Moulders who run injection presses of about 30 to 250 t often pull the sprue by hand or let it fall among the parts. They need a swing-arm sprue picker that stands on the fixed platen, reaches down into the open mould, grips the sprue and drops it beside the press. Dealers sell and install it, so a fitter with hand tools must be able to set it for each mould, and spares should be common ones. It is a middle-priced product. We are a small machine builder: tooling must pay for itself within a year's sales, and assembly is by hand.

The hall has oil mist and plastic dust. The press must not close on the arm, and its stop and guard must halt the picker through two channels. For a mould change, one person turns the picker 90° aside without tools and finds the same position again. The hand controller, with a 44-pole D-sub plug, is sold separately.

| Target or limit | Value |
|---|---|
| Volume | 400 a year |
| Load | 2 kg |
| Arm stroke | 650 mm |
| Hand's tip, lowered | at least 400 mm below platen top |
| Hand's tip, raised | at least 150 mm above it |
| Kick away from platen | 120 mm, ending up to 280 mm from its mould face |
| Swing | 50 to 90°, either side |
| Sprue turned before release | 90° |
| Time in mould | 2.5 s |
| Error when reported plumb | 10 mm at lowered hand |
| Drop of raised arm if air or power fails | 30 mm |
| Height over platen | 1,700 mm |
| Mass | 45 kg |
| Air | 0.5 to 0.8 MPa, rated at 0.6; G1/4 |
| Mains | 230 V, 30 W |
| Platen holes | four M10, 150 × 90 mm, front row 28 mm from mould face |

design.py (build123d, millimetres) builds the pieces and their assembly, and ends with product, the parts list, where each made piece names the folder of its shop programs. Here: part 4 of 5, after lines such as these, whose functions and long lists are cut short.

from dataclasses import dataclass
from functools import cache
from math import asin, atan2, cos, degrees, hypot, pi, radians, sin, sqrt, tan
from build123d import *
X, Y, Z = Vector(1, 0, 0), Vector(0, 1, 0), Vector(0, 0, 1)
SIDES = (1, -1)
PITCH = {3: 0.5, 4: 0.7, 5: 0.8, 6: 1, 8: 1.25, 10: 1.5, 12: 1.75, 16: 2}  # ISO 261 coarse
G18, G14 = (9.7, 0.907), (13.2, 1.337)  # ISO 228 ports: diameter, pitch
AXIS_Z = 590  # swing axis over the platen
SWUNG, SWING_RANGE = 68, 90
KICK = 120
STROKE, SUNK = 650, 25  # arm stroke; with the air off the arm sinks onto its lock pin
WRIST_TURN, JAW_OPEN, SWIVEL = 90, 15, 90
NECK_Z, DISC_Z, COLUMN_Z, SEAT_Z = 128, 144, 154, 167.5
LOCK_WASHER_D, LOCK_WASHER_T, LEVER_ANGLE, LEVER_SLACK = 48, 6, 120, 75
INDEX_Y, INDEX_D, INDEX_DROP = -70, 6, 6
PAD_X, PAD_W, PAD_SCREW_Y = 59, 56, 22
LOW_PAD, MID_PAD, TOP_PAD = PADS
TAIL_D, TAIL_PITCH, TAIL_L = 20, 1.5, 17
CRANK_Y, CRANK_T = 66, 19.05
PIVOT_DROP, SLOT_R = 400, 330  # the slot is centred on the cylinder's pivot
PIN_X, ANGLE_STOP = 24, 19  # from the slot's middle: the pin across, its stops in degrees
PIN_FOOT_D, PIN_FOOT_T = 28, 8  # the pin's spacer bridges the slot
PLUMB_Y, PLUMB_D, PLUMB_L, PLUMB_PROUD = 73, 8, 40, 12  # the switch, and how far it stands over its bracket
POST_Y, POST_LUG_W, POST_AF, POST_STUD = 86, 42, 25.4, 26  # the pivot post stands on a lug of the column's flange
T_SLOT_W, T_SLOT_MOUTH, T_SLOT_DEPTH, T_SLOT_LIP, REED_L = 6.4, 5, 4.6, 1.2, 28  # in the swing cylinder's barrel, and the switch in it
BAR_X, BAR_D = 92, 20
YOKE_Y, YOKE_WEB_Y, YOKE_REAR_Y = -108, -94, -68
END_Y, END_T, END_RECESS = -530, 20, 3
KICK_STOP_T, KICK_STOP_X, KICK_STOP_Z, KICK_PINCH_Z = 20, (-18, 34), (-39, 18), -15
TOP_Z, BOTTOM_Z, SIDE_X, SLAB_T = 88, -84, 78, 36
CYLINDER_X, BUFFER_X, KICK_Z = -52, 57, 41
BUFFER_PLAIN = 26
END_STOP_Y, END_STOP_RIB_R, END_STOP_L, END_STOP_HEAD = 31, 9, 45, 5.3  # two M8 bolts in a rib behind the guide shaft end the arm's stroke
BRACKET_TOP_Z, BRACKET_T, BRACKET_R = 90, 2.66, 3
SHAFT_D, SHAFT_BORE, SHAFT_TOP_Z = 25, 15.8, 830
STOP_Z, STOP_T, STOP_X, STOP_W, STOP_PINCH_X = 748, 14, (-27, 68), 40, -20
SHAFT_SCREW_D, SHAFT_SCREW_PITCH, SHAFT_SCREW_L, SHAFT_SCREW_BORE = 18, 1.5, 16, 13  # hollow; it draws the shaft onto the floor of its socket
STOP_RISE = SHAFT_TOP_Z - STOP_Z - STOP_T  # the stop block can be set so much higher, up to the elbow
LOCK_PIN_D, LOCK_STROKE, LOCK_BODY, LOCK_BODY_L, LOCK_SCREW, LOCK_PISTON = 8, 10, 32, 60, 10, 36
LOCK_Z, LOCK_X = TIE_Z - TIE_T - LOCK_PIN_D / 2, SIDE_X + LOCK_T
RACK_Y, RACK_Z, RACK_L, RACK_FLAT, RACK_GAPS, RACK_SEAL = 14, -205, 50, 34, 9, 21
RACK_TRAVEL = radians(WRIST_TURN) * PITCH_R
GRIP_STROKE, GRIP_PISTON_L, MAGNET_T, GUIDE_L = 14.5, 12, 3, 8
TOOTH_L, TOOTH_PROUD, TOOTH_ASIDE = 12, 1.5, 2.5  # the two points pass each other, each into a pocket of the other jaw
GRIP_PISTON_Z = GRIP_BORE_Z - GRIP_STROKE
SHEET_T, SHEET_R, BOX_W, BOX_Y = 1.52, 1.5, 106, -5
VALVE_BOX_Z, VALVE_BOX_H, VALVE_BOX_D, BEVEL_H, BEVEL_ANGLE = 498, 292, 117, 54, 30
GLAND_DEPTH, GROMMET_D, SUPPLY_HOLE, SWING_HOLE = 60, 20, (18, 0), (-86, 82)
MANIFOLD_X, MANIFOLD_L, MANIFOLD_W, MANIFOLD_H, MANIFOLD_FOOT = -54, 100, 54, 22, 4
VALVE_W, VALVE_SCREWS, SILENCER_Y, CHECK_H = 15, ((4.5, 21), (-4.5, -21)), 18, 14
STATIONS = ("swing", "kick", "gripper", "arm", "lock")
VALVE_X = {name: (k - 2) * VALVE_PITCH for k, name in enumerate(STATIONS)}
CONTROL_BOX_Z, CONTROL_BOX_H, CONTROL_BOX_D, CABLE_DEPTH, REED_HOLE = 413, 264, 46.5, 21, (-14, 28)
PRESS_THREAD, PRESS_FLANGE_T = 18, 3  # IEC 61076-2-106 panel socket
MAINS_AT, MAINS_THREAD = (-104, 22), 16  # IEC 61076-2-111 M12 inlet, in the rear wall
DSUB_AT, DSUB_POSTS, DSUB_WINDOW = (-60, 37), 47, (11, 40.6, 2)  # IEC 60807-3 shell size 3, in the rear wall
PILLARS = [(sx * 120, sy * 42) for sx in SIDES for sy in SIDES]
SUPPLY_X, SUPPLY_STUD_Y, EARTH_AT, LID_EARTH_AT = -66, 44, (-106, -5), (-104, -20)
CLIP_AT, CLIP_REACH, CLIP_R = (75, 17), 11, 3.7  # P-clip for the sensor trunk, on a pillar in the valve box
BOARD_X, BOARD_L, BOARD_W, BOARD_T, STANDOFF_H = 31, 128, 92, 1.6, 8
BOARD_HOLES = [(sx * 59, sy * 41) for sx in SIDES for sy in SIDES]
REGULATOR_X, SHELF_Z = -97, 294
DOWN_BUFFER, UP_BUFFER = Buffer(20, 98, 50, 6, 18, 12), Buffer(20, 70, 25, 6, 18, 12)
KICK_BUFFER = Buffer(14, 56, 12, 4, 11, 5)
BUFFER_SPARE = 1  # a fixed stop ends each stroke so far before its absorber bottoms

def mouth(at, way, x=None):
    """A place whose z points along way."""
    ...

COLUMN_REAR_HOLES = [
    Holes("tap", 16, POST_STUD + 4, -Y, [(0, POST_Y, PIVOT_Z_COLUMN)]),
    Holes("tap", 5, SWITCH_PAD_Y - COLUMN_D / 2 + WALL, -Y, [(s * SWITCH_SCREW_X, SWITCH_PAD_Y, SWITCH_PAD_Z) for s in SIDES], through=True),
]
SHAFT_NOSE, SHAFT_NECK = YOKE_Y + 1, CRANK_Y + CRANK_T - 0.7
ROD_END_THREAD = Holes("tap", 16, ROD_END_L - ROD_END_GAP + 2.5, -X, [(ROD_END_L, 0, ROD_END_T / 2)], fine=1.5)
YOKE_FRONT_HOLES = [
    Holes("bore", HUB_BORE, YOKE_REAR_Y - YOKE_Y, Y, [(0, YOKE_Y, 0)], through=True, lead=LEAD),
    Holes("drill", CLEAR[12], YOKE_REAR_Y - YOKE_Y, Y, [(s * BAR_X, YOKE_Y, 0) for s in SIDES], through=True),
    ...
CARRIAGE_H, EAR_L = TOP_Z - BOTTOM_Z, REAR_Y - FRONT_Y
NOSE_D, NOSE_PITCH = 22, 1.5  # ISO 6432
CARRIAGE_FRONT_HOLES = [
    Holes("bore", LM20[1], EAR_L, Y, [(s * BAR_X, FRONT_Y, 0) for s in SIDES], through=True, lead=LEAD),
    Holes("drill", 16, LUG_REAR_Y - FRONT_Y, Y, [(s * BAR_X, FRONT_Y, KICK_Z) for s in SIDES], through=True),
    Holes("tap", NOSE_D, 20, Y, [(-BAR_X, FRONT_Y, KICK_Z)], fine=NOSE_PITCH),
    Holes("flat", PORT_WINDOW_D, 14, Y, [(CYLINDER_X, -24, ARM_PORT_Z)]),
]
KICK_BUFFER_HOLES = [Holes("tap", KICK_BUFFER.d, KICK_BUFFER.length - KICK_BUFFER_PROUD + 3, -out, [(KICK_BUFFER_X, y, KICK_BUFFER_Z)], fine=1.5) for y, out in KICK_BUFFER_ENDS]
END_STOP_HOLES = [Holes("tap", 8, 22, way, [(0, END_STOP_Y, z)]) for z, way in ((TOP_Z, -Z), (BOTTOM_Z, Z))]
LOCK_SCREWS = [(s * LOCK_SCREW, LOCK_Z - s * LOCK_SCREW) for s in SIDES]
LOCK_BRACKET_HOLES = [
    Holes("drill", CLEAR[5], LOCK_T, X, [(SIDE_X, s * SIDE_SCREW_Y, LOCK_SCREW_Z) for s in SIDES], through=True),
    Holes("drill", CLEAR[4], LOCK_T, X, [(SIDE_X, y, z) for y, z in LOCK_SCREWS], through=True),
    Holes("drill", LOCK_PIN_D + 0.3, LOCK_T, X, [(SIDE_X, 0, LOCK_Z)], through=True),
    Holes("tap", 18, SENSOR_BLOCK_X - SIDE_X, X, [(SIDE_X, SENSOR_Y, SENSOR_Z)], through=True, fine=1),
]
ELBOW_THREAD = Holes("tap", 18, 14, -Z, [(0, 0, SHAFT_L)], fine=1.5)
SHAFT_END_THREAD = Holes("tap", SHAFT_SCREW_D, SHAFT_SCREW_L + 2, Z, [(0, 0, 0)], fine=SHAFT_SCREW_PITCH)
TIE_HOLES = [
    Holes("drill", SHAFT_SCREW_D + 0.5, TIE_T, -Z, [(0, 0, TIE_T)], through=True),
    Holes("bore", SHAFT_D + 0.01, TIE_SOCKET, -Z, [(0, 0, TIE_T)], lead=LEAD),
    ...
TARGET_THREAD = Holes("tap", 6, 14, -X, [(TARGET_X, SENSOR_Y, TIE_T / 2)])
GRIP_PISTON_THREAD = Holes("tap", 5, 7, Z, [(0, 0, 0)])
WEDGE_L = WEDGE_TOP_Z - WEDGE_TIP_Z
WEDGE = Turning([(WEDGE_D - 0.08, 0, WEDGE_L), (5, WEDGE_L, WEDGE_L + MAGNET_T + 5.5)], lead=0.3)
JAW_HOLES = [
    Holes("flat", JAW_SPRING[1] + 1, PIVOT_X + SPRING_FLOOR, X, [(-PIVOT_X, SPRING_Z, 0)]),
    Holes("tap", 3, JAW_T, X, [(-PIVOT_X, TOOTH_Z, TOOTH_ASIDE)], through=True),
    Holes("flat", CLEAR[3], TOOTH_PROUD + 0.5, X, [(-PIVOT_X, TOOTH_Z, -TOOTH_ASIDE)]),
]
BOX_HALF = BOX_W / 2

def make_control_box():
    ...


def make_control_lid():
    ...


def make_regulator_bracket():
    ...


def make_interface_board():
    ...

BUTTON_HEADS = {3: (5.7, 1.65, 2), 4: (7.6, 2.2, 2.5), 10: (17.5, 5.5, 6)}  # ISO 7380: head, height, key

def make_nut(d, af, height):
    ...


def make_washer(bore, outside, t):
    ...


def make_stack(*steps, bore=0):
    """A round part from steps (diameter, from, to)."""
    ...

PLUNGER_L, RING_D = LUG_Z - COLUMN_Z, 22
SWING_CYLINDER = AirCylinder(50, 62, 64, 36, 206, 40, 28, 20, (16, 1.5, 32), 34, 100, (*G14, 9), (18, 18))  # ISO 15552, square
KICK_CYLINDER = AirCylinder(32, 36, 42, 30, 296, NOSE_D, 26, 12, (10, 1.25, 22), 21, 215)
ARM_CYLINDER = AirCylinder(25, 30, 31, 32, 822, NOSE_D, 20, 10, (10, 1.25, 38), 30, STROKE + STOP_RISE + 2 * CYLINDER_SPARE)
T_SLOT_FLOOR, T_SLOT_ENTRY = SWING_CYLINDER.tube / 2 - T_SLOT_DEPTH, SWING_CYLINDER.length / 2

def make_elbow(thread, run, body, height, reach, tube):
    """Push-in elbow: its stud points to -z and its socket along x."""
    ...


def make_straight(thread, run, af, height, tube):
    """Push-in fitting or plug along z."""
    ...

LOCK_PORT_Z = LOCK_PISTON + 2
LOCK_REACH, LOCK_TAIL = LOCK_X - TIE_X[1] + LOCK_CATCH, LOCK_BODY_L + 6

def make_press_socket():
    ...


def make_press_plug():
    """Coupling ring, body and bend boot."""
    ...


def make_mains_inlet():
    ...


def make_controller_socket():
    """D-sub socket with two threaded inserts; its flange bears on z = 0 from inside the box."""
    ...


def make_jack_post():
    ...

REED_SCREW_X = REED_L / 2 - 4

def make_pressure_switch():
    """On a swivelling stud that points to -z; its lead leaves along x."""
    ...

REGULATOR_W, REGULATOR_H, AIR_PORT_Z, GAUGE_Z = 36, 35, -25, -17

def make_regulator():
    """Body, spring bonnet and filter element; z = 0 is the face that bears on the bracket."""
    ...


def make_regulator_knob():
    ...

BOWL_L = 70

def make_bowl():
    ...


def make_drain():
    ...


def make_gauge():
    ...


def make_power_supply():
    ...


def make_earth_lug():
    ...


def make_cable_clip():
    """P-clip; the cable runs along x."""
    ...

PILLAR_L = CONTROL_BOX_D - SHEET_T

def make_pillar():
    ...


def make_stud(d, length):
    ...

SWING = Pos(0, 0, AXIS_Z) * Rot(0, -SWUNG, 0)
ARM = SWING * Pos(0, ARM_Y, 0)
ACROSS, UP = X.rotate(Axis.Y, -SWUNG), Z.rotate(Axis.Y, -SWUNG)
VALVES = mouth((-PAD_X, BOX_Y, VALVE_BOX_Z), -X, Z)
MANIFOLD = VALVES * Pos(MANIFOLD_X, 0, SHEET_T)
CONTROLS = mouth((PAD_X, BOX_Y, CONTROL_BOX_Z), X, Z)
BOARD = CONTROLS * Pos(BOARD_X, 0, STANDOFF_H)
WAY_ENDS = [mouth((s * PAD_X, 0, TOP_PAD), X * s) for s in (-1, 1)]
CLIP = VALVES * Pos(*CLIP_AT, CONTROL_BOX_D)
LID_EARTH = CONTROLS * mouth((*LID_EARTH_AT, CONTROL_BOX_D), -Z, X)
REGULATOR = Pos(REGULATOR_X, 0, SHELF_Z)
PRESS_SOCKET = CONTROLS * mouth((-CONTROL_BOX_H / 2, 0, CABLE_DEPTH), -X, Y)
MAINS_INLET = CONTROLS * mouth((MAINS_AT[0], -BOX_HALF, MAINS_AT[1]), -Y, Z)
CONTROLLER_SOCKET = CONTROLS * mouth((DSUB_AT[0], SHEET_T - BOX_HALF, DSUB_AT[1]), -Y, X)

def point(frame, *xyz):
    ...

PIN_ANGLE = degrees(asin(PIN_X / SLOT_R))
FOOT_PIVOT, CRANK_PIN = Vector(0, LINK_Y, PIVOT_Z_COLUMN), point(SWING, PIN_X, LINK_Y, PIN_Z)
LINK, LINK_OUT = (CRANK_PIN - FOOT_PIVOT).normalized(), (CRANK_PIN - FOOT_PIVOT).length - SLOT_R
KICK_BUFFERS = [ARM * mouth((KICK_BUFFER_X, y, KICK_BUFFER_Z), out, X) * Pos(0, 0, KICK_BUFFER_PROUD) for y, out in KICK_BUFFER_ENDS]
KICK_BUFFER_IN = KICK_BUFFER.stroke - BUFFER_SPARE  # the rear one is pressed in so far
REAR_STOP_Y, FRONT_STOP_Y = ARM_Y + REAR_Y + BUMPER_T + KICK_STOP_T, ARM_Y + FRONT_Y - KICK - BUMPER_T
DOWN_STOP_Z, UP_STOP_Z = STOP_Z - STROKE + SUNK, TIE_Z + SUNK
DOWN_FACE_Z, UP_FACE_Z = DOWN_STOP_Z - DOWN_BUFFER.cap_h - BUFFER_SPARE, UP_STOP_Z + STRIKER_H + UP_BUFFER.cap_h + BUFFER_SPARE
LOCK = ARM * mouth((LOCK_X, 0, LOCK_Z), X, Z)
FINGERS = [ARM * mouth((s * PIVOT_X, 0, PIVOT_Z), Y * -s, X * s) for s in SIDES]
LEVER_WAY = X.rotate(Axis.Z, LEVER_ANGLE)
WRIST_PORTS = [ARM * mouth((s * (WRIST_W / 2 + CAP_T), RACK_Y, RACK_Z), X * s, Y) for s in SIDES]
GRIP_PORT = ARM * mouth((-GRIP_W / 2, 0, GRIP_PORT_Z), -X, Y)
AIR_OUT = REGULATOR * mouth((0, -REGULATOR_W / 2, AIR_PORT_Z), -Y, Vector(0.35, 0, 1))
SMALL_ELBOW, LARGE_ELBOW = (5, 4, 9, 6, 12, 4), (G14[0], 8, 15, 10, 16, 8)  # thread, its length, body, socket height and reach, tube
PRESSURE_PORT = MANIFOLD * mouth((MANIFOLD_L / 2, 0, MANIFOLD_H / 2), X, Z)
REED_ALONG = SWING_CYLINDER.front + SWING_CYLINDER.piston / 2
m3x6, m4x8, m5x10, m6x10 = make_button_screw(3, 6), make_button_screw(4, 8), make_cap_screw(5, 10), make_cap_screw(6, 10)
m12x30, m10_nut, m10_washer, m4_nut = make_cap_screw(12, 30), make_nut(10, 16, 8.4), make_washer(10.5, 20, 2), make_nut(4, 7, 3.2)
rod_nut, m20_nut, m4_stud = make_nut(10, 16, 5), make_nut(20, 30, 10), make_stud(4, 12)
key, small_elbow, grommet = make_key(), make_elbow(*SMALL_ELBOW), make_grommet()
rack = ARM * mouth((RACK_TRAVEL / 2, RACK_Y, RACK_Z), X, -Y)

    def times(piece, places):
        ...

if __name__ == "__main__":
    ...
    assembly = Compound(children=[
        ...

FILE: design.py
        MANIFOLD * mouth((-MANIFOLD_L / 2, 0, MANIFOLD_H / 2), -X, Y) * make_straight(G14[0], 8, 17, 16, 8),  # Supply fitting-1
        PRESSURE_PORT * make_pressure_switch(),  # Pressure switch-1
        *times(make_stack((G18[0], -6, 0), (13, 0, 5), (11, 5, 15)), [MANIFOLD * mouth((MANIFOLD_L / 2, s * SILENCER_Y, MANIFOLD_H / 2), X) for s in SIDES]),  # Silencer
        *times(grommet, [VALVES * mouth((-VALVE_BOX_H / 2, SUPPLY_HOLE[1], SUPPLY_HOLE[0]), X), VALVES * mouth((SWING_HOLE[0], BOX_HALF, SWING_HOLE[1]), -Y), CONTROLS * mouth((REED_HOLE[0], -BOX_HALF, REED_HOLE[1]), Y), *WAY_ENDS]),  # Grommet

        mouth((-PAD_X, 0, SHELF_Z), Z, -X) * make_regulator_bracket(),  # Regulator bracket-1
        *times(m6x10, [mouth((-PAD_X - BRACKET_T, s * PAD_SCREW_Y, LOW_PAD), -X) for s in SIDES]),  # Shelf screw
        REGULATOR * make_regulator(),  # Regulator-1
        REGULATOR * Pos(0, 0, 17) * make_regulator_knob(),  # Regulator knob-1
        REGULATOR * Pos(0, 0, -REGULATOR_H) * make_bowl(),  # Filter bowl-1
        REGULATOR * Pos(0, 0, -REGULATOR_H - BOWL_L) * make_drain(),  # Bowl drain-1
        REGULATOR * Pos(0, 0, BRACKET_T) * make_nut(28, 32, 8),  # Regulator nut-1
        REGULATOR * mouth((-REGULATOR_W / 2, 0, GAUGE_Z), -X) * make_gauge(),  # Gauge-1
        AIR_OUT * make_elbow(*LARGE_ELBOW),  # Outlet elbow-1
        REGULATOR * mouth((0, REGULATOR_W / 2, AIR_PORT_Z), Y) * make_straight(G14[0], 8, 14, 30, 8),  # Air inlet-1

        CONTROLS * make_control_box(),  # Control box-1
        *times(m4_stud, [*(CONTROLS * Pos(x, y, 0) for x, y in (*PILLARS, EARTH_AT)), LID_EARTH * Pos(0, 0, -SHEET_T), VALVES * Pos(*CLIP_AT, 0)]),  # Box stud
        *times(make_pillar(), [*(CONTROLS * Pos(x, y, SHEET_T) for x, y in PILLARS), CLIP * Pos(0, 0, -PILLAR_L)]),  # Pillar
        CLIP * make_cable_clip(),  # Cable clip-1
        CLIP * Pos(0, 0, 2) * m4x8,  # Clip screw-1
        CONTROLS * Pos(0, 0, CONTROL_BOX_D) * make_control_lid(),  # Control lid-1
        *times(m4x8, [CONTROLS * Pos(x, y, CONTROL_BOX_D + SHEET_T) for x, y in PILLARS]),  # Control lid screw
        *times(make_earth_lug(), [CONTROLS * Pos(*EARTH_AT, SHEET_T), CONTROLS * Pos(*EARTH_AT, SHEET_T + 0.8) * Rot(0, 0, 180), LID_EARTH]),  # Earth lug
        *times(m4_nut, [CONTROLS * Pos(*EARTH_AT, SHEET_T + 1.6), LID_EARTH * Pos(0, 0, 0.8)]),  # Earth nut
        *times(make_stud(3, 10), [CONTROLS * Pos(SUPPLY_X, s * SUPPLY_STUD_Y, 0) for s in SIDES]),  # Supply stud
        CONTROLS * Pos(SUPPLY_X, 0, SHEET_T) * make_power_supply(),  # Power supply-1
        *times(make_nut(3, 5.5, 2.4), [CONTROLS * Pos(SUPPLY_X, s * SUPPLY_STUD_Y, SHEET_T + 1) for s in SIDES]),  # Supply nut
        *times(make_washer(3, 4.2, STANDOFF_H), [CONTROLS * Pos(BOARD_X + x, y, 0) for x, y in BOARD_HOLES]),  # Standoff
        BOARD * make_interface_board(),  # Interface board-1
        *times(m3x6, [BOARD * Pos(x, y, BOARD_T) for x, y in BOARD_HOLES]),  # Board screw
        PRESS_SOCKET * make_press_socket(),  # Press socket-1
        PRESS_SOCKET * Pos(0, 0, -SHEET_T - 3) * make_nut(PRESS_THREAD, 22, 3),  # Press socket nut-1
        PRESS_SOCKET * Pos(0, 0, PRESS_FLANGE_T) * make_press_plug(),  # Press plug-1
        MAINS_INLET * make_mains_inlet(),  # Mains inlet-1
        MAINS_INLET * Pos(0, 0, -SHEET_T - 4) * make_nut(MAINS_THREAD, 19, 4),  # Mains inlet nut-1
        CONTROLLER_SOCKET * make_controller_socket(),  # Controller socket-1
        *times(make_jack_post(), [CONTROLLER_SOCKET * Pos(s * DSUB_POSTS / 2, 0, SHEET_T) * Rot(0, 0, 30) for s in SIDES]),  # Jack post
    ])

    # ------------------------------------------------------------ pieces

    ORANGE, BRIGHT_ORANGE, SILVER, BLACK_ALLOY, BLACK_STEEL = "#cc3f1e paint", "#f2662e paint", "aluminium", "#303033 anodised", "blackened steel"
    ALLOY, CAST_ALLOY, MILD, SHEET, TURNING_STEEL, TOUGH = "aluminium 6061-T6", "aluminium A356", "mild steel S235", "steel DC01", "free-cutting steel 11SMnPb30", "alloy steel 42CrMo4"
    MADE = {
        "Pedestal": (CAST_ALLOY, ORANGE), "Swivel disc": (MILD, BLACK_STEEL), "Lock washer": (TURNING_STEEL, BLACK_STEEL), "Column": (CAST_ALLOY, ORANGE),
        "Outer spacer": (ALLOY, SILVER), "Inner spacer": (MILD, "steel"), "Bearing cover": (ALLOY, SILVER), "Swing shaft": ("steel C45", "steel"),
        "Crank spacer": (TURNING_STEEL, BLACK_STEEL), "Crank plate": ("structural steel S355", ORANGE), "Pin spacer": (TURNING_STEEL, BLACK_STEEL), "Rod end": (ALLOY, SILVER),
        "Pivot post": ("steel C45", BLACK_STEEL), "Plumb bracket": (SHEET, "zinc steel"), "Yoke": (CAST_ALLOY, ORANGE), "End washer": (TURNING_STEEL, BLACK_STEEL),
        "Kick bar": ("hardened shaft steel", "chrome"), "Side beam": ("aluminium 6063-T6", SILVER), "End plate": (ALLOY, BRIGHT_ORANGE), "Kick stop": (ALLOY, SILVER),
        "Carriage": (CAST_ALLOY, ORANGE), "Bush spacer": (ALLOY, SILVER), "Kick spacer": (ALLOY, SILVER), "Sleeve bracket": (SHEET, ORANGE), "Conduit bracket": (SHEET, ORANGE),
        "Lock bracket": (ALLOY, SILVER), "Guide shaft": ("hardened shaft steel", "chrome"), "Stop block": (ALLOY, SILVER), "Tie plate": (ALLOY, BLACK_ALLOY),
        "Shaft screw": ("steel C45", BLACK_STEEL), "Striker": ("steel C45", BLACK_STEEL), "Wrist housing": (ALLOY, BLACK_ALLOY), "Wrist cap": (ALLOY, SILVER), "Rack piston": (TOUGH, "steel"),
        "Pinion shaft": (TOUGH, "steel"), "Wrist bush": ("phosphor bronze", "bronze"), "Gripper body": (ALLOY, SILVER), "Clamp cap": (ALLOY, SILVER),
        "Gripper piston": (ALLOY, SILVER), "Wedge": (TOUGH, "steel"), "Return spring": ("spring steel", "steel"), "Wedge guide": ("phosphor bronze", "bronze"),
        "Side plate": ("stainless steel 304", "stainless steel"), "Pivot pin": (TOUGH, "steel"), "Collar": ("brass C360", "brass"), "Finger": (TOUGH, "nickel"),
        "Roller": ("bearing steel 100Cr6", "steel"), "Jaw spring": ("spring steel", "steel"), "Valve box": (SHEET, ORANGE), "Valve lid": (SHEET, ORANGE),
        "Regulator bracket": (SHEET, "zinc steel"), "Control box": (SHEET, ORANGE), "Control lid": (SHEET, ORANGE), "Interface board": ("FR4", "green plastic"),
    }
    STANDARD = {
        "Limit pin": "ISO2338 8x20", "Swing bearing outer": "BEARING 6205", "Swing bearing inner": "BEARING 6205", "Pin bearing outer": "BEARING 6200",
        "Pin bearing inner": "BEARING 6200", "Shaft washer": "ISO7089 M20", "Shaft nut": "ISO4035 M20x1.5", "Slot washer": "ISO7089 M10",
        "Rod end nut": "ISO4035 M16x1.5", "Kick rod nut": "ISO4035 M10x1.25", "Arm rod nut": "ISO4035 M10x1.25", "Cap seal": "ORING 21x1.5",
        "Rack seal": "ORING 17x1.8", "Piston seal": "ORING 17x1.8", "Side screw": "ISO7380 M3x8", "Roller pin": "ISO2338 3x12", "Beam dowel": "ISO2338 5x20", "Tooth nut": "ISO4032 M3",
        "Switch screw": "ISO7380 M3x6", "Clinch nut": "CLINCH M4", "Valve lid screw": "ISO7380 M4x8", "Manifold stud": "STUD M4x12", "Manifold nut": "ISO4032 M4",
        "Box stud": "STUD M4x12", "Control lid screw": "ISO7380 M4x8", "Earth nut": "ISO4032 M4", "Supply stud": "STUD M3x10", "Supply nut": "ISO4032 M3",
        "Standoff": "STANDOFF M3x8", "Board screw": "ISO7380 M3x6", "Clip screw": "ISO7380 M4x8",
        "Plumb bracket washer": "ISO7089 M5", "Plumb bracket screw": "ISO4017 M5x12", "Plumb switch nut": "ISO4035 M8x1", "Swing switch screw": "ISO4026 M3x4",
    }
    BLACK_STANDARD = {
        "Disc screw": "ISO4762 M10x25", "Cover screw": "ISO10642 M5x16", "Angle stop": "ISO7380 M10x30", "Slot nut": "ISO4032 M10", "Crank pin": "ISO4762 M10x80",
        "Post screw": "ISO4762 M8x16", "Yoke screw": "ISO4762 M10x25", "Bar screw": "ISO4762 M12x30", "Beam screw": "ISO4762 M5x25", "Plate screw": "ISO4762 M12x30",
        "Rear stop screw": "ISO4762 M6x50", "Junction screw": "ISO4762 M5x25", "Bracket screw": "ISO4762 M5x10", "Lock bracket screw": "ISO4762 M5x16",
        "Lock screw": "ISO4762 M4x16", "Stop screw": "ISO4762 M5x30", "Tie screw": "ISO4762 M5x25", "Wrist screw": "ISO4762 M4x20", "Cap screw": "ISO4762 M3x10",
        "Bush screw": "ISO10642 M3x10", "Clamp screw": "ISO4762 M4x20", "Box screw": "ISO4762 M6x10", "Valve screw": "ISO4762 M3x35", "Shelf screw": "ISO4762 M6x10",
        "Switch target": "ISO4017 M6x12", "End stop": f"ISO4017 M8x{END_STOP_L}", "End stop nut": "ISO4032 M8",
    }

    def male(d, pitch, z0, z1):
        return {"male": True, "d": d, "pitch": pitch, "from": [0, 0, z0], "to": [0, 0, z1]}

    def female(d, pitch, start, way, depth):
        return {"male": False, "d": d, "pitch": pitch, "from": list(start), "to": list(Vector(start) + way * depth)}

    def tapped(*sets):
        return [female(holes.d, holes.pitch, spot, holes.way, holes.depth) for holes in sets if holes.kind == "tap" for spot in holes.spots]

    def unit(name, material, finish, grams, *threads, **more):
        return {"bought": name, "material": material, "finish": finish, "grams": grams, **({"threads": list(threads)} if threads else {}), **more}

    def locknut(name, material, finish, grams, d, pitch, height):
        return unit(name, material, finish, grams, female(d, pitch, (0, 0, 0), Z, height))

    def ports(c):
        return [female(*c.port[:2], (c.seat, 0, z), -X, c.port[2]) for z in c.ports]

    def rod_thread(c):
        return male(*c.thread[:2], 0, c.thread[2])

    SWING_NAME = "air cylinder ISO 15552 50 x 100, adjustable air cushions 10 J, magnet, rear eye MP6"
    KICK_NAME, ARM_NAME = f"air cylinder 32 x {KICK_CYLINDER.stroke}, nose mounted, extended rod", f"air cylinder ISO 6432 25 x {ARM_CYLINDER.stroke}, extended rod"
    LOCK_NAME = "compact air cylinder 20 x 10, spring out, non-rotating through rod with latch nose"
    PLUNGER_NAME, REGULATOR_NAME = "index plunger M12 with spring and pull ring", "filter regulator G1/4, 0.05 to 0.9 MPa"
    DOWN_NAME, UP_NAME, KICK_BUFFER_NAME = (f"shock absorber M{b.d} x 1.5, stroke {b.stroke}" for b in (DOWN_BUFFER, UP_BUFFER, KICK_BUFFER))
    AXIS_VALVE = "5/3 solenoid valve 24 V 2.5 W, closed centre, manual override"
    PLASTIC, BLACK = "PA6", "black plastic"
    UNITS = {
        "Ratchet lever": unit("ratchet clamping lever M16 x 50", "zinc", "black paint", 330, male(16, 2, 0, -50)),
        "Clamp lever": unit("ratchet clamping lever M6 x 50", "zinc", "black paint", 75, male(6, 1, 0, -50)),
        "Disc washer": unit("spring washer DIN 7980 10.2 x 16 x 2.5", "steel", BLACK_STEEL, 2.3),
        "Platen screw": unit("cap screw ISO 4762 M10 x 40", "steel", BLACK_STEEL, 34, male(10, 1.5, -8, -21), hosted=True),
        "Platen washer": unit("spherical washer and seat DIN 6319 C 10.5 and D 12", "steel", "zinc steel", 13),
        "Plate washer": unit("spring washer DIN 127 12.2 x 21.1 x 2.5", "steel", BLACK_STEEL, 4.2),
        "Post washer": unit("washer ISO 7093 8.4 x 24 x 2", "steel", "zinc steel", 6),
        "Plunger body": unit(PLUNGER_NAME, "steel", BLACK_STEEL, 18, male(12, 1.75, 0, PLUNGER_L)),
        "Plunger pin": unit(PLUNGER_NAME, "steel", "steel", 14),
        "Key": unit("parallel key DIN 6885 A 8 x 7 x 25", "steel C45", "steel", 10),
        "Swing cylinder": unit(SWING_NAME, "aluminium", SILVER, 1130, *ports(SWING_CYLINDER)),
        "Swing rod": unit(SWING_NAME, "steel", "chrome", 620, rod_thread(SWING_CYLINDER)),
        "Kick cylinder": unit(KICK_NAME, "aluminium", SILVER, 385, male(NOSE_D, NOSE_PITCH, 0, -KICK_CYLINDER.nose_l), *ports(KICK_CYLINDER)),
        "Kick rod": unit(KICK_NAME, "steel", "chrome", 425, rod_thread(KICK_CYLINDER)),
        "Arm cylinder": unit(ARM_NAME, "aluminium", SILVER, 620, male(NOSE_D, NOSE_PITCH, 0, -ARM_CYLINDER.nose_l), *ports(ARM_CYLINDER)),
        "Arm rod": unit(ARM_NAME, "steel", "chrome", 545, rod_thread(ARM_CYLINDER)),
        "Nose nut": locknut("cylinder nut M22 x 1.5", "steel", "zinc steel", 30, NOSE_D, NOSE_PITCH, 8),
        "Swing switch": unit("T-slot reed switch 24 V 0.1 A", PLASTIC, BLACK, 6, female(3, 0.5, (REED_SCREW_X, 0, T_SLOT_DEPTH), -Z, T_SLOT_DEPTH - 0.2)),
        "Plumb switch": unit("inductive switch M8 x 1, flush, range 2, PNP, 24 V 10 mA", "brass", "nickel", 15, male(PLUMB_D, 1, 0, PLUMB_L)),
        "Swing flow control": unit("flow control G1/4, push-in 6", "brass", "nickel", 36, male(*G14, 0, -6)),
        "Index bush": unit("hardened drill bush DIN 179 6 x 10 x 10", "steel", "steel", 4),
        "Sprue switch": unit("reed switch 24 V 0.1 A", PLASTIC, "dark grey plastic", 8),
        "Arm switch": unit("inductive switch M18 x 1, flush, range 5, PNP, 24 V 10 mA", "PBT", "#e8862a plastic", 35, male(18, 1, 0, 44)),
        "Switch nut": locknut("switch nut M18 x 1", "brass", "nickel", 6, 18, 1, 4),
        "Bumper": unit("urethane bumper ring 21 x 39 x 12, 80 Shore A", "TPU", "black rubber", 12),
        "Kick bush": unit("linear ball bushing LM20UU", "steel", "steel", 87),
        "Arm bush": unit("sealed linear ball bushing with load plates 25 x 40 x 58, C 3.9 kN", "steel", "steel", 125),
        "Kick circlip": unit("circlip DIN 472 32 x 1.2", "spring steel", BLACK_STEEL, 2.2, flexible=True),
        "Arm circlip": unit("circlip DIN 472 40 x 1.75", "spring steel", BLACK_STEEL, 4.7, flexible=True),
        "Flow control": unit("flow control G1/8, push-in 6", "brass", "nickel", 22, male(*G18, 0, -6)),
        "Arm flow control": unit("flow control G1/8, push-in 8", "brass", "nickel", 24, male(*G18, 0, -6)),
        "Wrist flow control": unit("flow control M5, push-in 4, in-line needle", "PBT", BLACK, 7, male(5, 0.8, 0, -4)),
        "Rack cushion": unit("urethane piston bumper 8 x 16 x 3, slotted, 90 Shore A", "TPU", "black rubber", 0.5),
        "Jaw tooth": unit("set screw ISO 4027 M3 x 12, cone point, 45H", "steel", BLACK_STEEL, 0.5, male(3, 0.5, 0, 1.5 - TOOTH_L)),
        "Tube tie": unit("cable tie 4.6 x 100", PLASTIC, BLACK, 0.5, flexible=True),
        "Top flow control": unit("flow control G1/8, push-in 8, in-line needle", "PBT", BLACK, 22, male(*G18, 0, -6)),
        "Cable tie": unit("cable tie 4.6 x 160", PLASTIC, BLACK, 1, flexible=True),
        "Down buffer": unit(DOWN_NAME, "steel", "nickel", 190, male(20, 1.5, 0, -DOWN_BUFFER.length)),
        "Down buffer rod": unit(DOWN_NAME, "steel", "#c9bd98 paint", 25),
        "Up buffer": unit(UP_NAME, "steel", "nickel", 135, male(20, 1.5, 0, -UP_BUFFER.length)),
        "Up buffer rod": unit(UP_NAME, "steel", "#c9bd98 paint", 18),
        "Kick buffer": unit(KICK_BUFFER_NAME, "steel", "nickel", 55, male(KICK_BUFFER.d, 1.5, 0, -KICK_BUFFER.length)),
        "Kick buffer rod": unit(KICK_BUFFER_NAME, "steel", "steel", 6),
        "Kick buffer nut": locknut("locknut M14 x 1.5, 19 across flats", "steel", BLACK_STEEL, 6, KICK_BUFFER.d, 1.5, 5),
        "Buffer nut": locknut("locknut M20 x 1.5, 26 across flats", "steel", BLACK_STEEL, 16, 20, 1.5, 8),
        "Junction": unit("sensor splitter, 2 x M8 sockets", "zinc", "nickel", 45),
        "Spiral gland": unit("spiral cable gland M20 x 1.5", PLASTIC, BLACK, 20, male(20, 1.5, 0, -10)),
        "Spiral gland nut": locknut("gland locknut M20 x 1.5", PLASTIC, BLACK, 2, 20, 1.5, 6),
        "Conduit fitting": unit("conduit fitting M32 x 1.5", PLASTIC, BLACK, 24, male(32, 1.5, 0, -11)),
        "Conduit nut": locknut("gland locknut M32 x 1.5", PLASTIC, BLACK, 4, 32, 1.5, 7),
        "Press socket": unit("round panel connector, 19 poles, 60 V 1 A", "zinc", "nickel", 18, male(PRESS_THREAD, 0.75, 0, -7), male(16, 0.75, PRESS_FLANGE_T, PRESS_FLANGE_T + 7)),
        "Press socket nut": locknut("panel nut M18 x 0.75", "brass", "nickel", 4, PRESS_THREAD, 0.75, 3),
        "Press plug": unit("round cable plug, 19 poles, 60 V 1 A, keyed, with cord grip and bend boot", PLASTIC, BLACK, 22, female(16, 0.75, (0, 0, 0), Z, 7.5)),
        "Mains inlet": unit("panel plug M12, S-coded, 2 poles and earth, 230 V 12 A, with leads", "brass", "nickel", 24, male(MAINS_THREAD, 1.5, 0, -9)),
        "Mains inlet nut": locknut("panel nut M16 x 1.5", "brass", "nickel", 4, MAINS_THREAD, 1.5, 4),
        "Controller socket": unit("D-sub socket, high density, 44 poles, 60 V 2 A, with threaded inserts", "steel", "nickel", 14, *(female(3, 0.5, (s * DSUB_POSTS / 2, 0, 0), -Z, 5) for s in SIDES)),
        "Jack post": unit("D-sub jack post M3 x 6", "brass", "nickel", 1, male(3, 0.5, 0, -6)),
        "Shaft elbow": unit("conduit elbow M18 x 1.5", PLASTIC, BLACK, 40, male(18, 1.5, 0, -12)),
        "Lock cylinder": unit(LOCK_NAME, "aluminium", SILVER, 130, female(5, 0.8, (LOCK_BODY / 2, 0, LOCK_PORT_Z), -X, 6), *(female(4, 0.7, (z - LOCK_Z, -y, 0), Z, 12) for y, z in LOCK_SCREWS)),
        "Lock pin": unit(LOCK_NAME, "steel", "steel", 45, male(5, 0.8, LOCK_TAIL, LOCK_TAIL + 9)),
        "Lock knob": locknut("mushroom knob M5", "bakelite", BLACK, 8, 5, 0.8, 10),
        "Top bush": unit("sintered bush ISO 2795 8 x 12 x 10", "sintered bronze", "bronze", 4),
        "Small elbow": unit("push-in elbow M5, tube 4", "PBT", BLACK, 4, male(5, 0.8, 0, -4)),
        "Piston magnet": unit("bonded ring magnet 19 x 5.2 x 3", "ferrite", "dark grey plastic", 3),
        "Manifold": unit("valve manifold, 5 stations", "aluminium", SILVER, 300, female(*G14, (-MANIFOLD_L / 2, 0, MANIFOLD_H / 2), X, 10), female(5, 0.8, (MANIFOLD_L / 2, 0, MANIFOLD_H / 2), -X, 8),
                         *(female(*G18, (MANIFOLD_L / 2, s * SILENCER_Y, MANIFOLD_H / 2), -X, 8) for s in SIDES), *(female(3, 0.5, (v + x, y, MANIFOLD_H), -Z, 10) for v in VALVE_X.values() for x, y in VALVE_SCREWS)),
        "Swing valve": unit(f"{AXIS_VALVE}, tube 6", "aluminium", "light grey paint", 130),
        "Kick valve": unit(f"{AXIS_VALVE}, tube 6", "aluminium", "light grey paint", 130),
        "Arm valve": unit(f"{AXIS_VALVE}, tube 8", "aluminium", "light grey paint", 130),
        "Gripper valve": unit("5/2 solenoid valve 24 V 2.5 W, two coils, tube 4", "aluminium", "light grey paint", 120),
        "Lock valve": unit("5/2 solenoid valve 24 V 2.5 W, spring return, tube 4", "aluminium", "light grey paint", 90),
        "Pressure switch": unit("pressure switch M5, 24 V 0.1 A, opens under 0.4 MPa, two-core lead", "PBT", "light grey plastic", 12, male(5, 0.8, 0, -4)),
        "Branch": unit("plug-in Y piece, tubes 6 and 4", "PBT", BLACK, 4),
        "Blanking plug": unit("push-in blanking plug 4", "PBT", "blue plastic", 1),
        "Check valve": unit("piloted non-return valve, plugs into both outlets of its solenoid valve, tube 4", "PBT", BLACK, 10),
        "Supply fitting": unit("push-in fitting G1/4, tube 8", "brass", "nickel", 18, male(*G14, 0, -8)),
        "Silencer": unit("sintered silencer G1/8", "brass", "brass", 9, male(*G18, 0, -6)),
        "Tube bush": unit("push-in nylon bush 13 x 11 x 22", PLASTIC, BLACK, 0.5),
        "Grommet": unit("grommet 20 x 14", "rubber", "black rubber", 2),
        "Regulator": unit(REGULATOR_NAME, "aluminium", "#a39c94 paint", 170, male(28, 1.5, 0, 12), female(*G18, (-REGULATOR_W / 2, 0, GAUGE_Z), X, 8),
                          *(female(*G14, (0, s * REGULATOR_W / 2, AIR_PORT_Z), Y * -s, 10) for s in SIDES)),
        "Regulator knob": unit(REGULATOR_NAME, PLASTIC, BLACK, 10),
        "Filter bowl": unit(REGULATOR_NAME, "PC", "clear", 18),
        "Bowl drain": unit(REGULATOR_NAME, "brass", "brass", 7),
        "Regulator nut": locknut("panel nut M28 x 1.5", PLASTIC, BLACK, 3, 28, 1.5, 8),
        "Gauge": unit("pressure gauge G1/8, 0 to 1 MPa", "steel", "black paint", 55, male(*G18, 0, -7)),
        "Outlet elbow": unit("push-in elbow G1/4, tube 8", "PBT", "#2c56b8 plastic", 20, male(*G14, 0, -8)),
        "Air inlet": unit("quick coupling plug G1/4", "steel", "nickel", 24, male(*G14, 0, -8)),
        "Pillar": unit("hexagon spacer M4 x 45", "brass", "brass", 14, female(4, 0.7, (0, 0, 0), Z, 12), female(4, 0.7, (0, 0, PILLAR_L), -Z, 12)),
        "Cable clip": unit("P-clip, cord grip for cable 5", PLASTIC, BLACK, 1),
        "Earth lug": unit("ring lug M4", "copper", "tin", 1),
        "Power supply": unit("enclosed power supply 230 V to 24 V 60 W with fuse", "aluminium", SILVER, 200),
    }
    pieces = {name: {"folder": name.lower().replace(" ", "_"), "material": material, "finish": finish} for name, (material, finish) in MADE.items()}
    pieces |= {name: {"bought": size} for name, size in STANDARD.items()} | {name: {"bought": size, "finish": BLACK_STEEL} for name, size in BLACK_STANDARD.items()} | UNITS
    pieces["Side screw"]["finish"] = "zinc steel"
    for name, threads in {
        "Pivot post": [male(16, 2, -3, -POST_STUD)], "Striker": [male(8, 1.25, -2, -11)], "Wedge": [male(5, 0.8, WEDGE_L + 1.5, WEDGE.steps[-1][2])],
        "Swing shaft": [male(TAIL_D, TAIL_PITCH, SHAFT_NECK + 3, SHAFT_NECK + TAIL_L)], "Column": tapped(*COLUMN_REAR_HOLES), "Tie plate": tapped(*TIE_HOLES, TARGET_THREAD),
        "Shaft screw": [male(SHAFT_SCREW_D, SHAFT_SCREW_PITCH, -2.5, -SHAFT_SCREW_L)], "Finger": tapped(*JAW_HOLES),
        "Gripper piston": tapped(GRIP_PISTON_THREAD), "Yoke": tapped(*YOKE_FRONT_HOLES), "Rod end": tapped(ROD_END_THREAD), "Lock bracket": tapped(*LOCK_BRACKET_HOLES),
        "Guide shaft": tapped(ELBOW_THREAD, SHAFT_END_THREAD),
        "Carriage": [*tapped(*CARRIAGE_FRONT_HOLES, *KICK_BUFFER_HOLES, *END_STOP_HOLES), female(20, 1.5, (BUFFER_X, 0, TOP_Z - BUFFER_PLAIN), -Z, CARRIAGE_H - 2 * BUFFER_PLAIN)],
    }.items():
        pieces[name]["threads"] = threads

    def each(name, last, first=1):
        return [f"{name}-{k}" for k in range(first, last + 1)]

    def one(*names):
        return [f"{name}-1" for name in names]

    # ------------------------------------------------------------ bodies and joints

    VALVE_NAMES = [f"{station.capitalize()} valve" for station in STATIONS]
    bodies = {
        "base": [*one("Pedestal", "Index bush"), *each("Platen washer", 4), *each("Platen screw", 4)],
        "column": [*one("Column", "Swivel disc", "Limit pin", "Plunger body", "Outer spacer", "Bearing cover", "Pivot post", "Post washer", "Post screw", "Valve box", "Valve lid",
                        "Manifold", *VALVE_NAMES, "Check valve", "Supply fitting", "Pressure switch", "Regulator bracket", "Regulator", "Regulator knob", "Filter bowl", "Bowl drain",
                        "Regulator nut", "Gauge", "Outlet elbow", "Air inlet", "Control box", "Control lid", "Cable clip", "Clip screw", "Power supply", "Interface board",
                        "Press socket", "Press socket nut", "Press plug", "Mains inlet", "Mains inlet nut", "Controller socket", "Plumb bracket", "Plumb switch", "Conduit fitting", "Conduit nut"),
                   *(copy for name in ("Jack post", "Plumb bracket washer", "Plumb bracket screw", "Plumb switch nut") for copy in each(name, 2)),
                   *(copy for name, count in {"Disc screw": 4, "Disc washer": 4, "Swing bearing outer": 2, "Cover screw": 4, "Box screw": 8, "Clinch nut": 2, "Valve lid screw": 2,
                                              "Manifold stud": 2, "Manifold nut": 2, "Blanking plug": 1, "Valve screw": 10, "Branch": 2, "Silencer": 2, "Grommet": 5, "Shelf screw": 2, "Box stud": 7,
                                              "Pillar": 5, "Earth lug": 3, "Earth nut": 2, "Control lid screw": 4, "Supply stud": 2, "Supply nut": 2, "Standoff": 4, "Board screw": 4}.items() for copy in each(name, count))],
        "ratchet": one("Ratchet lever", "Lock washer"),
        "index pin": one("Plunger pin"),
        "swing barrel": [*one("Swing cylinder", "Swing switch", "Swing switch screw"), *each("Swing flow control", 2)],
        "swing rod": [*one("Swing rod", "Rod end", "Rod end nut"), *each("Pin bearing outer", 2)],
        "crank pin": [*one("Crank pin", "Pin spacer"), "Slot washer-3", "Slot nut-3", *each("Pin bearing inner", 2)],
        "frame": [*one("Yoke", "Swing shaft", "Inner spacer", "Crank spacer", "Crank plate", "Shaft washer", "Shaft nut", "End washer", "Yoke screw", "End plate",
                       "Kick rod", "Kick rod nut"), *each("Beam screw", 4), *each("Beam dowel", 4),
                  *(copy for name in ("Swing bearing inner", "Key", "Angle stop", "Slot washer", "Slot nut", "Kick bar", "Bar screw", "Side beam", "Plate washer", "Plate screw") for copy in each(name, 2))],
        "rear stop": one("Kick stop", "Bumper", "Rear stop screw"),
        "front stop": ["Kick stop-2", "Bumper-2", "Clamp lever-1"],

        "carriage": [*one("Carriage", "Bush spacer", "Arm circlip", "Kick cylinder", "Arm cylinder", "Arm flow control", "Top flow control", "Down buffer", "Up buffer", "Sleeve bracket", "Junction", "Spiral gland",
                          "Spiral gland nut", "Conduit bracket", "Lock bracket", "Lock cylinder", "Arm switch", "Switch nut"), "Conduit fitting-2", "Conduit nut-2", "Small elbow-2",
                     *each("Kick bush", 4), *each("Kick circlip", 4), *each("Flow control", 2), *each("End stop", 2), *each("End stop nut", 2), *each("Cable tie", 10), *each("Tube tie", 3),
                     *(copy for name in ("Arm bush", "Kick spacer", "Nose nut", "Kick buffer", "Kick buffer nut", "Buffer nut", "Junction screw", "Bracket screw", "Lock bracket screw", "Lock screw") for copy in each(name, 2))],
        "rear plunger": ["Kick buffer rod-1"],
        "front plunger": ["Kick buffer rod-2"],
        "down plunger": one("Down buffer rod"),
        "up plunger": one("Up buffer rod"),
        "lock pin": one("Lock pin", "Lock knob"),
        "arm": [*one("Guide shaft", "Shaft elbow", "Tie plate", "Shaft screw", "Tube bush", "Tie screw", "Switch target", "Striker", "Arm rod", "Wrist housing", "Top bush", "Wrist bush"), *each("Wrist screw", 4), *each("Cap screw", 8),
                *(copy for name in ("Arm rod nut", "Wrist cap", "Cap seal", "Rack cushion", "Bush screw", "Wrist flow control") for copy in each(name, 2))],
        "stop block": one("Stop block", "Stop screw"),
        "rack": ["Rack piston-1", *each("Rack seal", 2)],
        "hand": [*one("Gripper body", "Pinion shaft", "Clamp cap", "Wedge guide", "Sprue switch", "Switch screw", "Return spring"), "Small elbow-1",
                 *each("Clamp screw", 4), *each("Side plate", 2), *each("Side screw", 8), *each("Pivot pin", 2), *each("Collar", 4)],
        "wedge": one("Gripper piston", "Wedge", "Piston seal", "Piston magnet"),
        "outer jaw": one("Finger", "Roller", "Roller pin", "Jaw tooth", "Tooth nut", "Jaw spring"),
        "inner jaw": ["Finger-2", "Roller-2", "Roller pin-2", "Jaw tooth-2", "Tooth nut-2"],
    }

    def joint(name, kind, on, moves, at, axis, limits=None, **more):
        return {"name": name, "type": kind, "on": on, "moves": moves, "at": at, "axis": axis, **({"range": limits} if limits else {}), **more}

    PIN_LIMIT = ANGLE_STOP - degrees((PIN_FOOT_D + BUTTON_HEADS[10][0]) / 2 / SLOT_R)  # the spacer against the stop's head
    FRONT_STOP_SPARE = FRONT_STOP_Y - KICK_STOP_T - END_Y - END_T
    joints = [
        joint("swivel", "hinge", "base", "column", (0, 0, DISC_Z), Z, [0, SWIVEL], after={"swivel lock": LEVER_SLACK, "index": INDEX_DROP + 2}, holds_by=["Lock washer-1", "Pedestal-1"]),
        joint("swivel lock", "screw", "column", "ratchet", (0, 0, NECK_Z), -Z, [0, LEVER_SLACK], pitch=PITCH[16]),  # one sweep of the handle in its window; ratcheted on, it screws out
        joint("index", "slide", "column", "index pin", (0, INDEX_Y, COLUMN_Z), Z, [0, INDEX_DROP + 2], holds_by=["Plunger pin-1", "Plunger body-1"]),  # its own spring pushes it home
        # With the crank pin in the other half of its slot the arm swings as far to the other side; the range is that of this setting
        joint("swing", "hinge", "column", "frame", (0, 0, AXIS_Z), -Y, [-SWUNG, SWING_RANGE - SWUNG], after={"swing angle": 0}),
        joint("swing angle", "hinge", "frame", "crank pin", point(SWING, 0, CRANK_Y, -PIVOT_DROP), Y, [-PIN_LIMIT - PIN_ANGLE, PIN_LIMIT - PIN_ANGLE],
              after={"swing": -SWUNG}, holds_by=["Pin spacer-1", "Crank plate-1"]),
        joint("cylinder pivot", "hinge", "column", "swing barrel", FOOT_PIVOT, Y),
        joint("swing stroke", "slide", "swing barrel", "swing rod", CRANK_PIN, LINK, [-LINK_OUT, SWING_CYLINDER.stroke - LINK_OUT]),
        joint("kick", "slide", "frame", "carriage", point(ARM, 0, 0, 0), -Y, [0, KICK]),
        joint("kick start", "slide", "frame", "rear stop", point(SWING, -BAR_X, REAR_STOP_Y, 0), -Y, [REAR_STOP_Y - YOKE_Y, KICK], after={"kick": KICK}, holds_by=["Kick stop-1", "Kick bar-2"]),
        joint("kick limit", "slide", "frame", "front stop", point(SWING, -BAR_X, FRONT_STOP_Y, 0), -Y, [-KICK, FRONT_STOP_SPARE], holds_by=["Kick stop-2", "Kick bar-2"]),
        joint("rear buffer", "slide", "carriage", "rear plunger", KICK_BUFFERS[0].position, -Y, [-KICK_BUFFER_IN, BUFFER_SPARE]),
        joint("front buffer", "slide", "carriage", "front plunger", KICK_BUFFERS[1].position, Y, [0, KICK_BUFFER.stroke]),
        joint("arm", "slide", "carriage", "arm", point(ARM, 0, 0, 0), -UP, [-SUNK, STROKE - SUNK], after={"lock": LOCK_STROKE}),
        joint("arm limit", "slide", "arm", "stop block", point(ARM, 0, 0, STOP_Z), -UP, [-STOP_RISE, STOP_Z - DOWN_STOP_Z], holds_by=["Stop block-1", "Guide shaft-1"]),
        joint("down buffer", "slide", "carriage", "down plunger", point(ARM, BUFFER_X, 0, DOWN_FACE_Z), -UP, [0, DOWN_BUFFER.stroke]),
        joint("up buffer", "slide", "carriage", "up plunger", point(ARM, BUFFER_X, 0, UP_FACE_Z), UP, [0, UP_BUFFER.stroke]),
        joint("lock", "slide", "carriage", "lock pin", LOCK.position, ACROSS, [0, LOCK_STROKE]),
        joint("wrist", "hinge", "arm", "hand", point(ARM, 0, 0, RACK_Z), UP, [0, WRIST_TURN]),
        joint("rack", "slide", "arm", "rack", rack.position, -ACROSS, [0, RACK_TRAVEL]),
        joint("gripper", "slide", "hand", "wedge", point(ARM, 0, 0, GRIP_PISTON_Z), UP, [0, GRIP_STROKE]),
        joint("outer jaw", "hinge", "hand", "outer jaw", FINGERS[0].position, -Y, [0, JAW_OPEN + 0.5]),
        joint("inner jaw", "hinge", "hand", "inner jaw", FINGERS[1].position, Y, [0, JAW_OPEN + 0.5]),
    ]

    def stop(name, at, *between):
        return {"joint": name, "at": at, "between": list(between)}

    stops = [
        *(stop("swivel", at, "Limit pin-1", "Pedestal-1") for at in (0, SWIVEL)),
        stop("swivel lock", 0, "Lock washer-1", "Pedestal-1"),
        stop("swing angle", PIN_LIMIT - PIN_ANGLE, "Pin spacer-1", "Angle stop-1"), stop("swing angle", -PIN_LIMIT - PIN_ANGLE, "Pin spacer-1", "Angle stop-2"),
        *(stop("swing stroke", at - LINK_OUT, "Swing rod-1", "Swing cylinder-1") for at in (0, SWING_CYLINDER.stroke)),
        stop("kick", 0, "Carriage-1", "Bumper-1"), stop("kick", KICK, "Carriage-1", "Bumper-2"),
        stop("kick start", REAR_STOP_Y - YOKE_Y, "Kick stop-1", "Yoke-1"), stop("kick start", KICK, "Bumper-1", "Carriage-1"),
        stop("kick limit", -KICK, "Bumper-2", "Carriage-1"), stop("kick limit", FRONT_STOP_SPARE, "Kick stop-2", "End plate-1"),
        stop("arm", -SUNK, "Tie plate-1", "End stop-2"), stop("arm", STROKE - SUNK, "Stop block-1", "End stop-1"),
        stop("arm limit", STOP_Z + STOP_T - SHAFT_TOP_Z, "Stop block-1", "Shaft elbow-1"), stop("arm limit", STOP_Z - DOWN_STOP_Z, "Stop block-1", "End stop-1"),
        *(stop("lock", at, "Lock pin-1", "Lock cylinder-1") for at in (0, LOCK_STROKE)),
        stop("rack", 0, "Rack piston-1", "Rack cushion-1"), stop("rack", RACK_TRAVEL, "Rack piston-1", "Rack cushion-2"),
        stop("outer jaw", 0, "Finger-1", "Finger-2"), stop("gripper", 0, "Wedge-1", "Roller-1"), stop("gripper", GRIP_STROKE, "Gripper piston-1", "Gripper body-1"),
    ]
    # Shaft nut, pivot post, striker, wedge and the screws on the moving arm are also set with thread locker, which is no join here
    joins = [
        ["Limit pin-1", "Swivel disc-1", "press"], ["Index bush-1", "Pedestal-1", "press"],
        *([f"Swing bearing inner-{k}", "Swing shaft-1", "press"] for k in (1, 2)), *([f"Pin bearing outer-{k}", "Rod end-1", "press"] for k in (1, 2)),
        *([f"Bumper-{k}", f"Kick stop-{k}", "glue"] for k in (1, 2)), *([f"Rack cushion-{k}", f"Wrist cap-{k}", "glue"] for k in (1, 2)),
        *([dowel, "End plate-1", "press"] for dowel in each("Beam dowel", 4)),
        *([clip, "Carriage-1", "snap"] for clip in each("Kick circlip", 4) + one("Arm circlip")),
        ["Tube bush-1", "Shaft screw-1", "press"],
        *([tie, "Arm cylinder-1", "tie"] for tie in each("Cable tie", 10)),
        ["Tie plate-1", "Guide shaft-1", "clamp"], ["Top bush-1", "Wrist housing-1", "press"], ["Wedge guide-1", "Gripper body-1", "press"],
        *([f"Roller pin-{k}", f"Finger-{k}", "press"] for k in (1, 2)),
        *([copy, "Valve box-1", "press"] for copy in each("Clinch nut", 2) + each("Manifold stud", 2) + ["Box stud-7"]), ["Box stud-6", "Control lid-1", "press"],  # self-clinching
        *([copy, "Control box-1", "press"] for copy in each("Box stud", 5) + each("Supply stud", 2) + each("Standoff", 4)),
        *([branch, "Swing valve-1", "press"] for branch in each("Branch", 2)), ["Check valve-1", "Gripper valve-1", "press"], ["Blanking plug-1", "Lock valve-1", "press"],  # held by push-in collets
    ]

    # Rated at 0.6 MPa and peak at 0.8 MPa, less a tenth for friction and less any return spring. Kick and arm: on the rod side, the weaker one.
    # Swing: level, on a lever of 66 mm; plumb it gives 31 N m. The arm run out with its load asks 40 N m, and at the pressure switch's 0.4 MPa it still has 46.
    # It swings with the arm drawn in: 1.3 kg m2 at full speed bring 4.5 J into the cylinder's air cushions, and the weight adds 3 J at most.
    # The rack gives the wrist 1.5 N m, the wedge each jaw 3 N m.
    drives = [
        {"joint": "swing", "by": ["Swing cylinder-1", "Swing rod-1"], "rated": 69, "peak": 93, "speed": 150},
        {"joint": "kick", "by": ["Kick cylinder-1", "Kick rod-1"], "rated": 370, "peak": 495, "speed": 500},
        {"joint": "arm", "by": ["Arm cylinder-1", "Arm rod-1"], "rated": 220, "peak": 295, "speed": 1500},
        {"joint": "rack", "by": ["Wrist housing-1", "Rack piston-1"], "rated": 165, "peak": 225, "speed": 47},
        {"joint": "gripper", "by": ["Gripper body-1", "Gripper piston-1"], "rated": 110, "peak": 165, "speed": 150},
        {"joint": "lock", "by": ["Lock cylinder-1", "Lock pin-1"], "rated": 120, "peak": 165, "speed": 100},
    ]

    flows = [
        {"of": "air", "bar": 6, "in": point(WRIST_PORTS[1], 0, 0, -5), "out": point(ARM, -RACK_L / 2, RACK_Y, RACK_Z), "bore": 2},
        {"of": "air", "bar": 6, "in": point(GRIP_PORT, 0, 0, -5), "out": point(ARM, 0, 0, GRIP_PISTON_Z + 3), "bore": 2},
    ]

    # ------------------------------------------------------------ order of assembly

    def put(copies, way=None, travel=0, **more):
        return {"put": [copies] if isinstance(copies, str) else copies, **({"from": way, "travel": travel} if way else {}), **more}

    def group(name, *steps):
        return {"group": name, "steps": list(steps)}

    def bearing(name, k):
        return [f"{name} outer-{k}", f"{name} inner-{k}"]

    order = [
        put("Pedestal-1"), put("Index bush-1", Z, 20),
        group("disc", put("Swivel disc-1"), put("Limit pin-1", Z, 30)),
        put("@disc", Z, 30), put("Lock washer-1", -Z, 135), put("Ratchet lever-1", path=[Z * -55, LEVER_WAY * -8, Y * 100]),
        put("Column-1", Z, 30), put(each("Disc washer", 4), Z, 20), put(each("Disc screw", 4), Z, 40), put(one("Plunger body", "Plunger pin"), Z, 55),

        # The bearings are pressed on by their inner rings on the bench; the whole cartridge then slides into the column.
        group("cartridge", put("Swing shaft-1"), put("Bearing cover-1", Y, 175), put(bearing("Swing bearing", 1), Y, 165), put("Inner spacer-1", Y, 150), put("Outer spacer-1", Y, 150),
              put(bearing("Swing bearing", 2), Y, 75)),
        put("@cartridge", -Y, 170), put(each("Cover screw", 4), -Y, 25), put("Key-1", ACROSS, 20), put("Key-2", path=[ACROSS * 5, Y * 50]),
        put("Crank spacer-1", Y, 55),
        group("crank", put("Crank plate-1"), put(each("Angle stop", 2), Y, 35), put(each("Slot washer", 2), -Y, 20), put(each("Slot nut", 2), -Y, 20)),
        put("@crank", Y, 45), put("Shaft washer-1", Y, 25), put("Shaft nut-1", Y, 25),
        group("plumb switch", put("Plumb switch-1"), put("Plumb switch nut-2", Z, 25), put("Plumb bracket-1", Z, 45), put("Plumb switch nut-1", Z, 20)),
        put("@plumb switch", Y, 45), put(each("Plumb bracket washer", 2), Y, 40), put(each("Plumb bracket screw", 2), Y, 45),
        put("Pivot post-1", Y, 35),
        group("swing drive", put(one("Swing cylinder", "Swing rod")), put("Swing switch-1", path=[LINK * (REED_ALONG - T_SLOT_ENTRY), Y.cross(LINK) * 10]), put("Swing switch screw-1", Y.cross(LINK), 10),
              put(each("Swing flow control", 2), Y, 15), put("Rod end nut-1", LINK, 35),
              group("rod end", put("Rod end-1"), put(bearing("Pin bearing", 1), Y, 30), put(bearing("Pin bearing", 2), Y, 20)), put("@rod end", LINK, 25),
              put("Crank pin-1", Y, 75), put("Pin spacer-1", -Y, 55)),
        put("@swing drive", Y, 50), put("Post washer-1", Y, 15), put("Post screw-1", Y, 25), put("Slot washer-3", -Y, 14), put("Slot nut-3", -Y, 14),

        group("regulator", put(one("Regulator", "Regulator knob", "Filter bowl", "Bowl drain")), put("Gauge-1", -X, 15), put("Outlet elbow-1", -Y, 15), put("Air inlet-1", Y, 15),
              put("Regulator bracket-1", Z, 55), put("Regulator nut-1", Z, 55)),
        put("@regulator", -X, 40), put(each("Shelf screw", 2), -X, 70),
        group("valve box", put("Valve box-1"), put([*each("Manifold stud", 2), "Box stud-7"], X, 20), put(each("Clinch nut", 2), -Y, 10), put("Grommet-1", -Z, 10), put("Grommet-2", Y, 10),
              put("Grommet-4", -X, 10), put("Conduit fitting-1", Z, 20), put("Conduit nut-1", -Z, 20), put("Pillar-5", -X, 125), put("Cable clip-1", -X, 80), put("Clip screw-1", -X, 80)),
        put("@valve box", -X, 130), put(each("Box screw", 4), -X, 125),
        group("valves", put("Manifold-1"), put(one(*VALVE_NAMES), -X, 20), put(each("Valve screw", 10), -X, 45), put(each("Branch", 2) + one("Blanking plug", "Check valve"), -X, 15),
              put("Supply fitting-1", -Z, 15), put("Pressure switch-1", Z, 15), put(each("Silencer", 2), Z, 15)),
        put("@valves", -X, 125), put(each("Manifold nut", 2), -X, 125), put("Valve lid-1", -X, 45), put(each("Valve lid screw", 2), Y, 12),
        group("control box", put("Control box-1"), put(each("Box stud", 5) + each("Supply stud", 2) + each("Standoff", 4), -X, 20), put("Grommet-3", Y, 10), put("Grommet-5", X, 10),
              put("Press socket-1", -Z, 20), put("Press socket nut-1", Z, 15), put("Mains inlet-1", Y, 15), put("Mains inlet nut-1", -Y, 12),
              put("Earth lug-1", X, 55), put("Earth lug-2", X, 55), put("Earth nut-1", X, 55), put("Power supply-1", X, 55), put(each("Supply nut", 2), X, 55),
              put("Interface board-1", X, 55), put(each("Board screw", 4), X, 55), put("Controller socket-1", path=[Y * -8, X * 20]), put(each("Jack post", 2), Y, 12), put(each("Pillar", 4), X, 55)),
        put("@control box", X, 30), put(each("Box screw", 8, 5), X, 60), put("Press plug-1", -Z, 15),
        group("control lid", put("Control lid-1"), put("Box stud-6", X, 20), put("Earth lug-3", -X, 15), put("Earth nut-2", -X, 15)), put("@control lid", X, 20), put(each("Control lid screw", 4), X, 15),

        group("kick frame", put("Yoke-1"), put(each("Kick bar", 2), -Y, 30), put(each("Bar screw", 2), Y, 50), put(each("Side beam", 2), -Y, 20), put(each("Beam screw", 4), Y, 35)),
        put("@kick frame", -Y, 50), put("End washer-1", -Y, 15), put("Yoke screw-1", -Y, 35),
        group("rear stop", put("Kick stop-1"), put("Bumper-1", -Y, 10)), put("@rear stop", -Y, 410), put("Rear stop screw-1", ACROSS, 60),
        group("carriage", put("Carriage-1"),
              put(each("Kick circlip", 4, 3), Y, 12), put(each("Kick bush", 4, 3), -Y, 140), put(each("Kick spacer", 2), -Y, 100), put(each("Kick bush", 2), -Y, 55), put(each("Kick circlip", 2), -Y, 12),
              put("Arm bush-2", UP, 195), put("Bush spacer-1", UP, 120), put("Arm bush-1", UP, 75), put("Arm circlip-1", UP, 12),
              put(one("Down buffer", "Down buffer rod"), UP, 85), put("Buffer nut-1", UP, 95), put(one("Up buffer", "Up buffer rod"), -UP, 70), put("Buffer nut-2", -UP, 55),
              *(step for k, way in ((1, UP), (2, -UP)) for step in (group(f"end stop {k}", put(f"End stop-{k}"), put(f"End stop nut-{k}", -way, 30)), put(f"@end stop {k}", way, 25))),
              *(step for k, way in ((1, Y), (2, -Y)) for step in (put([f"Kick buffer-{k}", f"Kick buffer rod-{k}"], way, 60), put(f"Kick buffer nut-{k}", way, 30))),
              put("Sleeve bracket-1", ACROSS, 20), put("Junction-1", ACROSS, 70), put(each("Junction screw", 2), ACROSS, 55), put("Spiral gland-1", UP, 20), put("Spiral gland nut-1", -UP, 15),
              put("Conduit bracket-1", -ACROSS, 20), put(each("Bracket screw", 2), -ACROSS, 70), put("Conduit fitting-2", UP, 20), put("Conduit nut-2", -UP, 15),
              group("kick drive", put(one("Kick cylinder", "Kick rod")), put("Nose nut-2", Y, 200)), put("@kick drive", -Y, 200), put("Kick rod nut-1", Y, 25), put(each("Flow control", 2), UP, 15),
              put(one("Arm cylinder", "Arm rod"), UP, 265), put("Nose nut-1", -UP, 95), put("Arm rod nut-1", -UP, 40), put(one("Arm flow control", "Top flow control"), -Y, 20),
              put(each("Cable tie", 10) + each("Tube tie", 3), in_place="tied")),
        put("@carriage", -Y, 440),
        group("front stop", put("Kick stop-2"), put("Bumper-2", Y, 10), put("Clamp lever-1", ACROSS, 60)), put("@front stop", -Y, 200),
        group("end plate", put("End plate-1"), put(each("Beam dowel", 4), Y, 20)), put("@end plate", -Y, 90), put(each("Plate washer", 2), -Y, 20), put(each("Plate screw", 2), -Y, 45),

        group("arm", put("Tie plate-1"), put("Striker-1", UP, 20), put("Switch target-1", ACROSS, 20), put("Guide shaft-1", UP, 20), put("Shaft screw-1", -UP, 25),
              put("Tube bush-1", -UP, 30), put("Tie screw-1", -ACROSS, 35),
              group("wrist", put("Wrist housing-1"), put("Top bush-1", UP, 45),
                    group("rack", put("Rack piston-1"), put("Rack seal-1", ACROSS, 10), put("Rack seal-2", -ACROSS, 10)), put("@rack", ACROSS, 65),
                    put("Pinion shaft-1", -UP, 50), put("Wrist bush-1", -UP, 45), put(each("Bush screw", 2), -UP, 20),
                    *(step for k, way in ((1, ACROSS), (2, -ACROSS)) for step in (
                        group(f"cap {k}", put(f"Wrist cap-{k}"), put(f"Rack cushion-{k}", -way, 10)), put(f"Cap seal-{k}", way, 10), put(f"@cap {k}", way, 15),
                        put(each("Cap screw", 4 * k, 4 * k - 3), way, 20), put(f"Wrist flow control-{k}", way, 12)))),
              put("@wrist", -UP, 20), put(each("Wrist screw", 4), UP, 30)),
        put("@arm", -UP, 1000), put("Arm rod nut-2", -UP, 25), put("Stop block-1", UP, 95), put("Stop screw-1", -Y, 45), put("Shaft elbow-1", UP, 20),
        group("lock", put("Lock bracket-1"), put("Arm switch-1", ACROSS, 50), put("Switch nut-1", ACROSS, 15),
              group("lock cylinder", put(one("Lock cylinder", "Lock pin")), put("Lock knob-1", ACROSS, 15), put("Small elbow-2", UP, 8)),
              put("@lock cylinder", ACROSS, 35), put(each("Lock screw", 2), -ACROSS, 25)),
        put("@lock", ACROSS, 40), put(each("Lock bracket screw", 2), ACROSS, 25),
        group("gripper", put("Gripper body-1"),
              group("wedge", put("Wedge-1"), put("Piston magnet-1", UP, 15), put("Gripper piston-1", UP, 15), put("Piston seal-1", UP, 10)),
              put("@wedge", -UP, 65), put("Return spring-1", -UP, 80), put("Wedge guide-1", -UP, 45),
              put("Side plate-2", Y, 10), put(each("Side screw", 6, 5), Y, 15), put(each("Pivot pin", 2), -Y, 35), put(each("Side screw", 8, 7), Y, 15), put(each("Collar", 4, 3), -Y, 35),
              *(group(f"finger {k}", put(f"Finger-{k}"), put(f"Roller-{k}", UP, 15), put(f"Roller pin-{k}", -Y, 20), put(f"Jaw tooth-{k}", way, 15), put(f"Tooth nut-{k}", way, 10))
                for k, way in ((1, ACROSS), (2, -ACROSS))),
              group("jaws", put("@finger 1"), put("Jaw spring-1", -ACROSS, 15), put("@finger 2", -ACROSS, 15)),
              put("@jaws", -Y, 30), put(each("Collar", 2), -Y, 15), put("Side plate-1", -Y, 10), put(each("Side screw", 4), -Y, 15),
              put("Small elbow-1", -ACROSS, 12), put("Sprue switch-1", -ACROSS, 12), put("Switch screw-1", -ACROSS, 12)),
        put("@gripper", -UP, 30), put("Clamp cap-1", -Y, 15), put(each("Clamp screw", 4), -Y, 30),
        put(each("Platen washer", 4), Z, 15), put(each("Platen screw", 4), Z, 45),
    ]
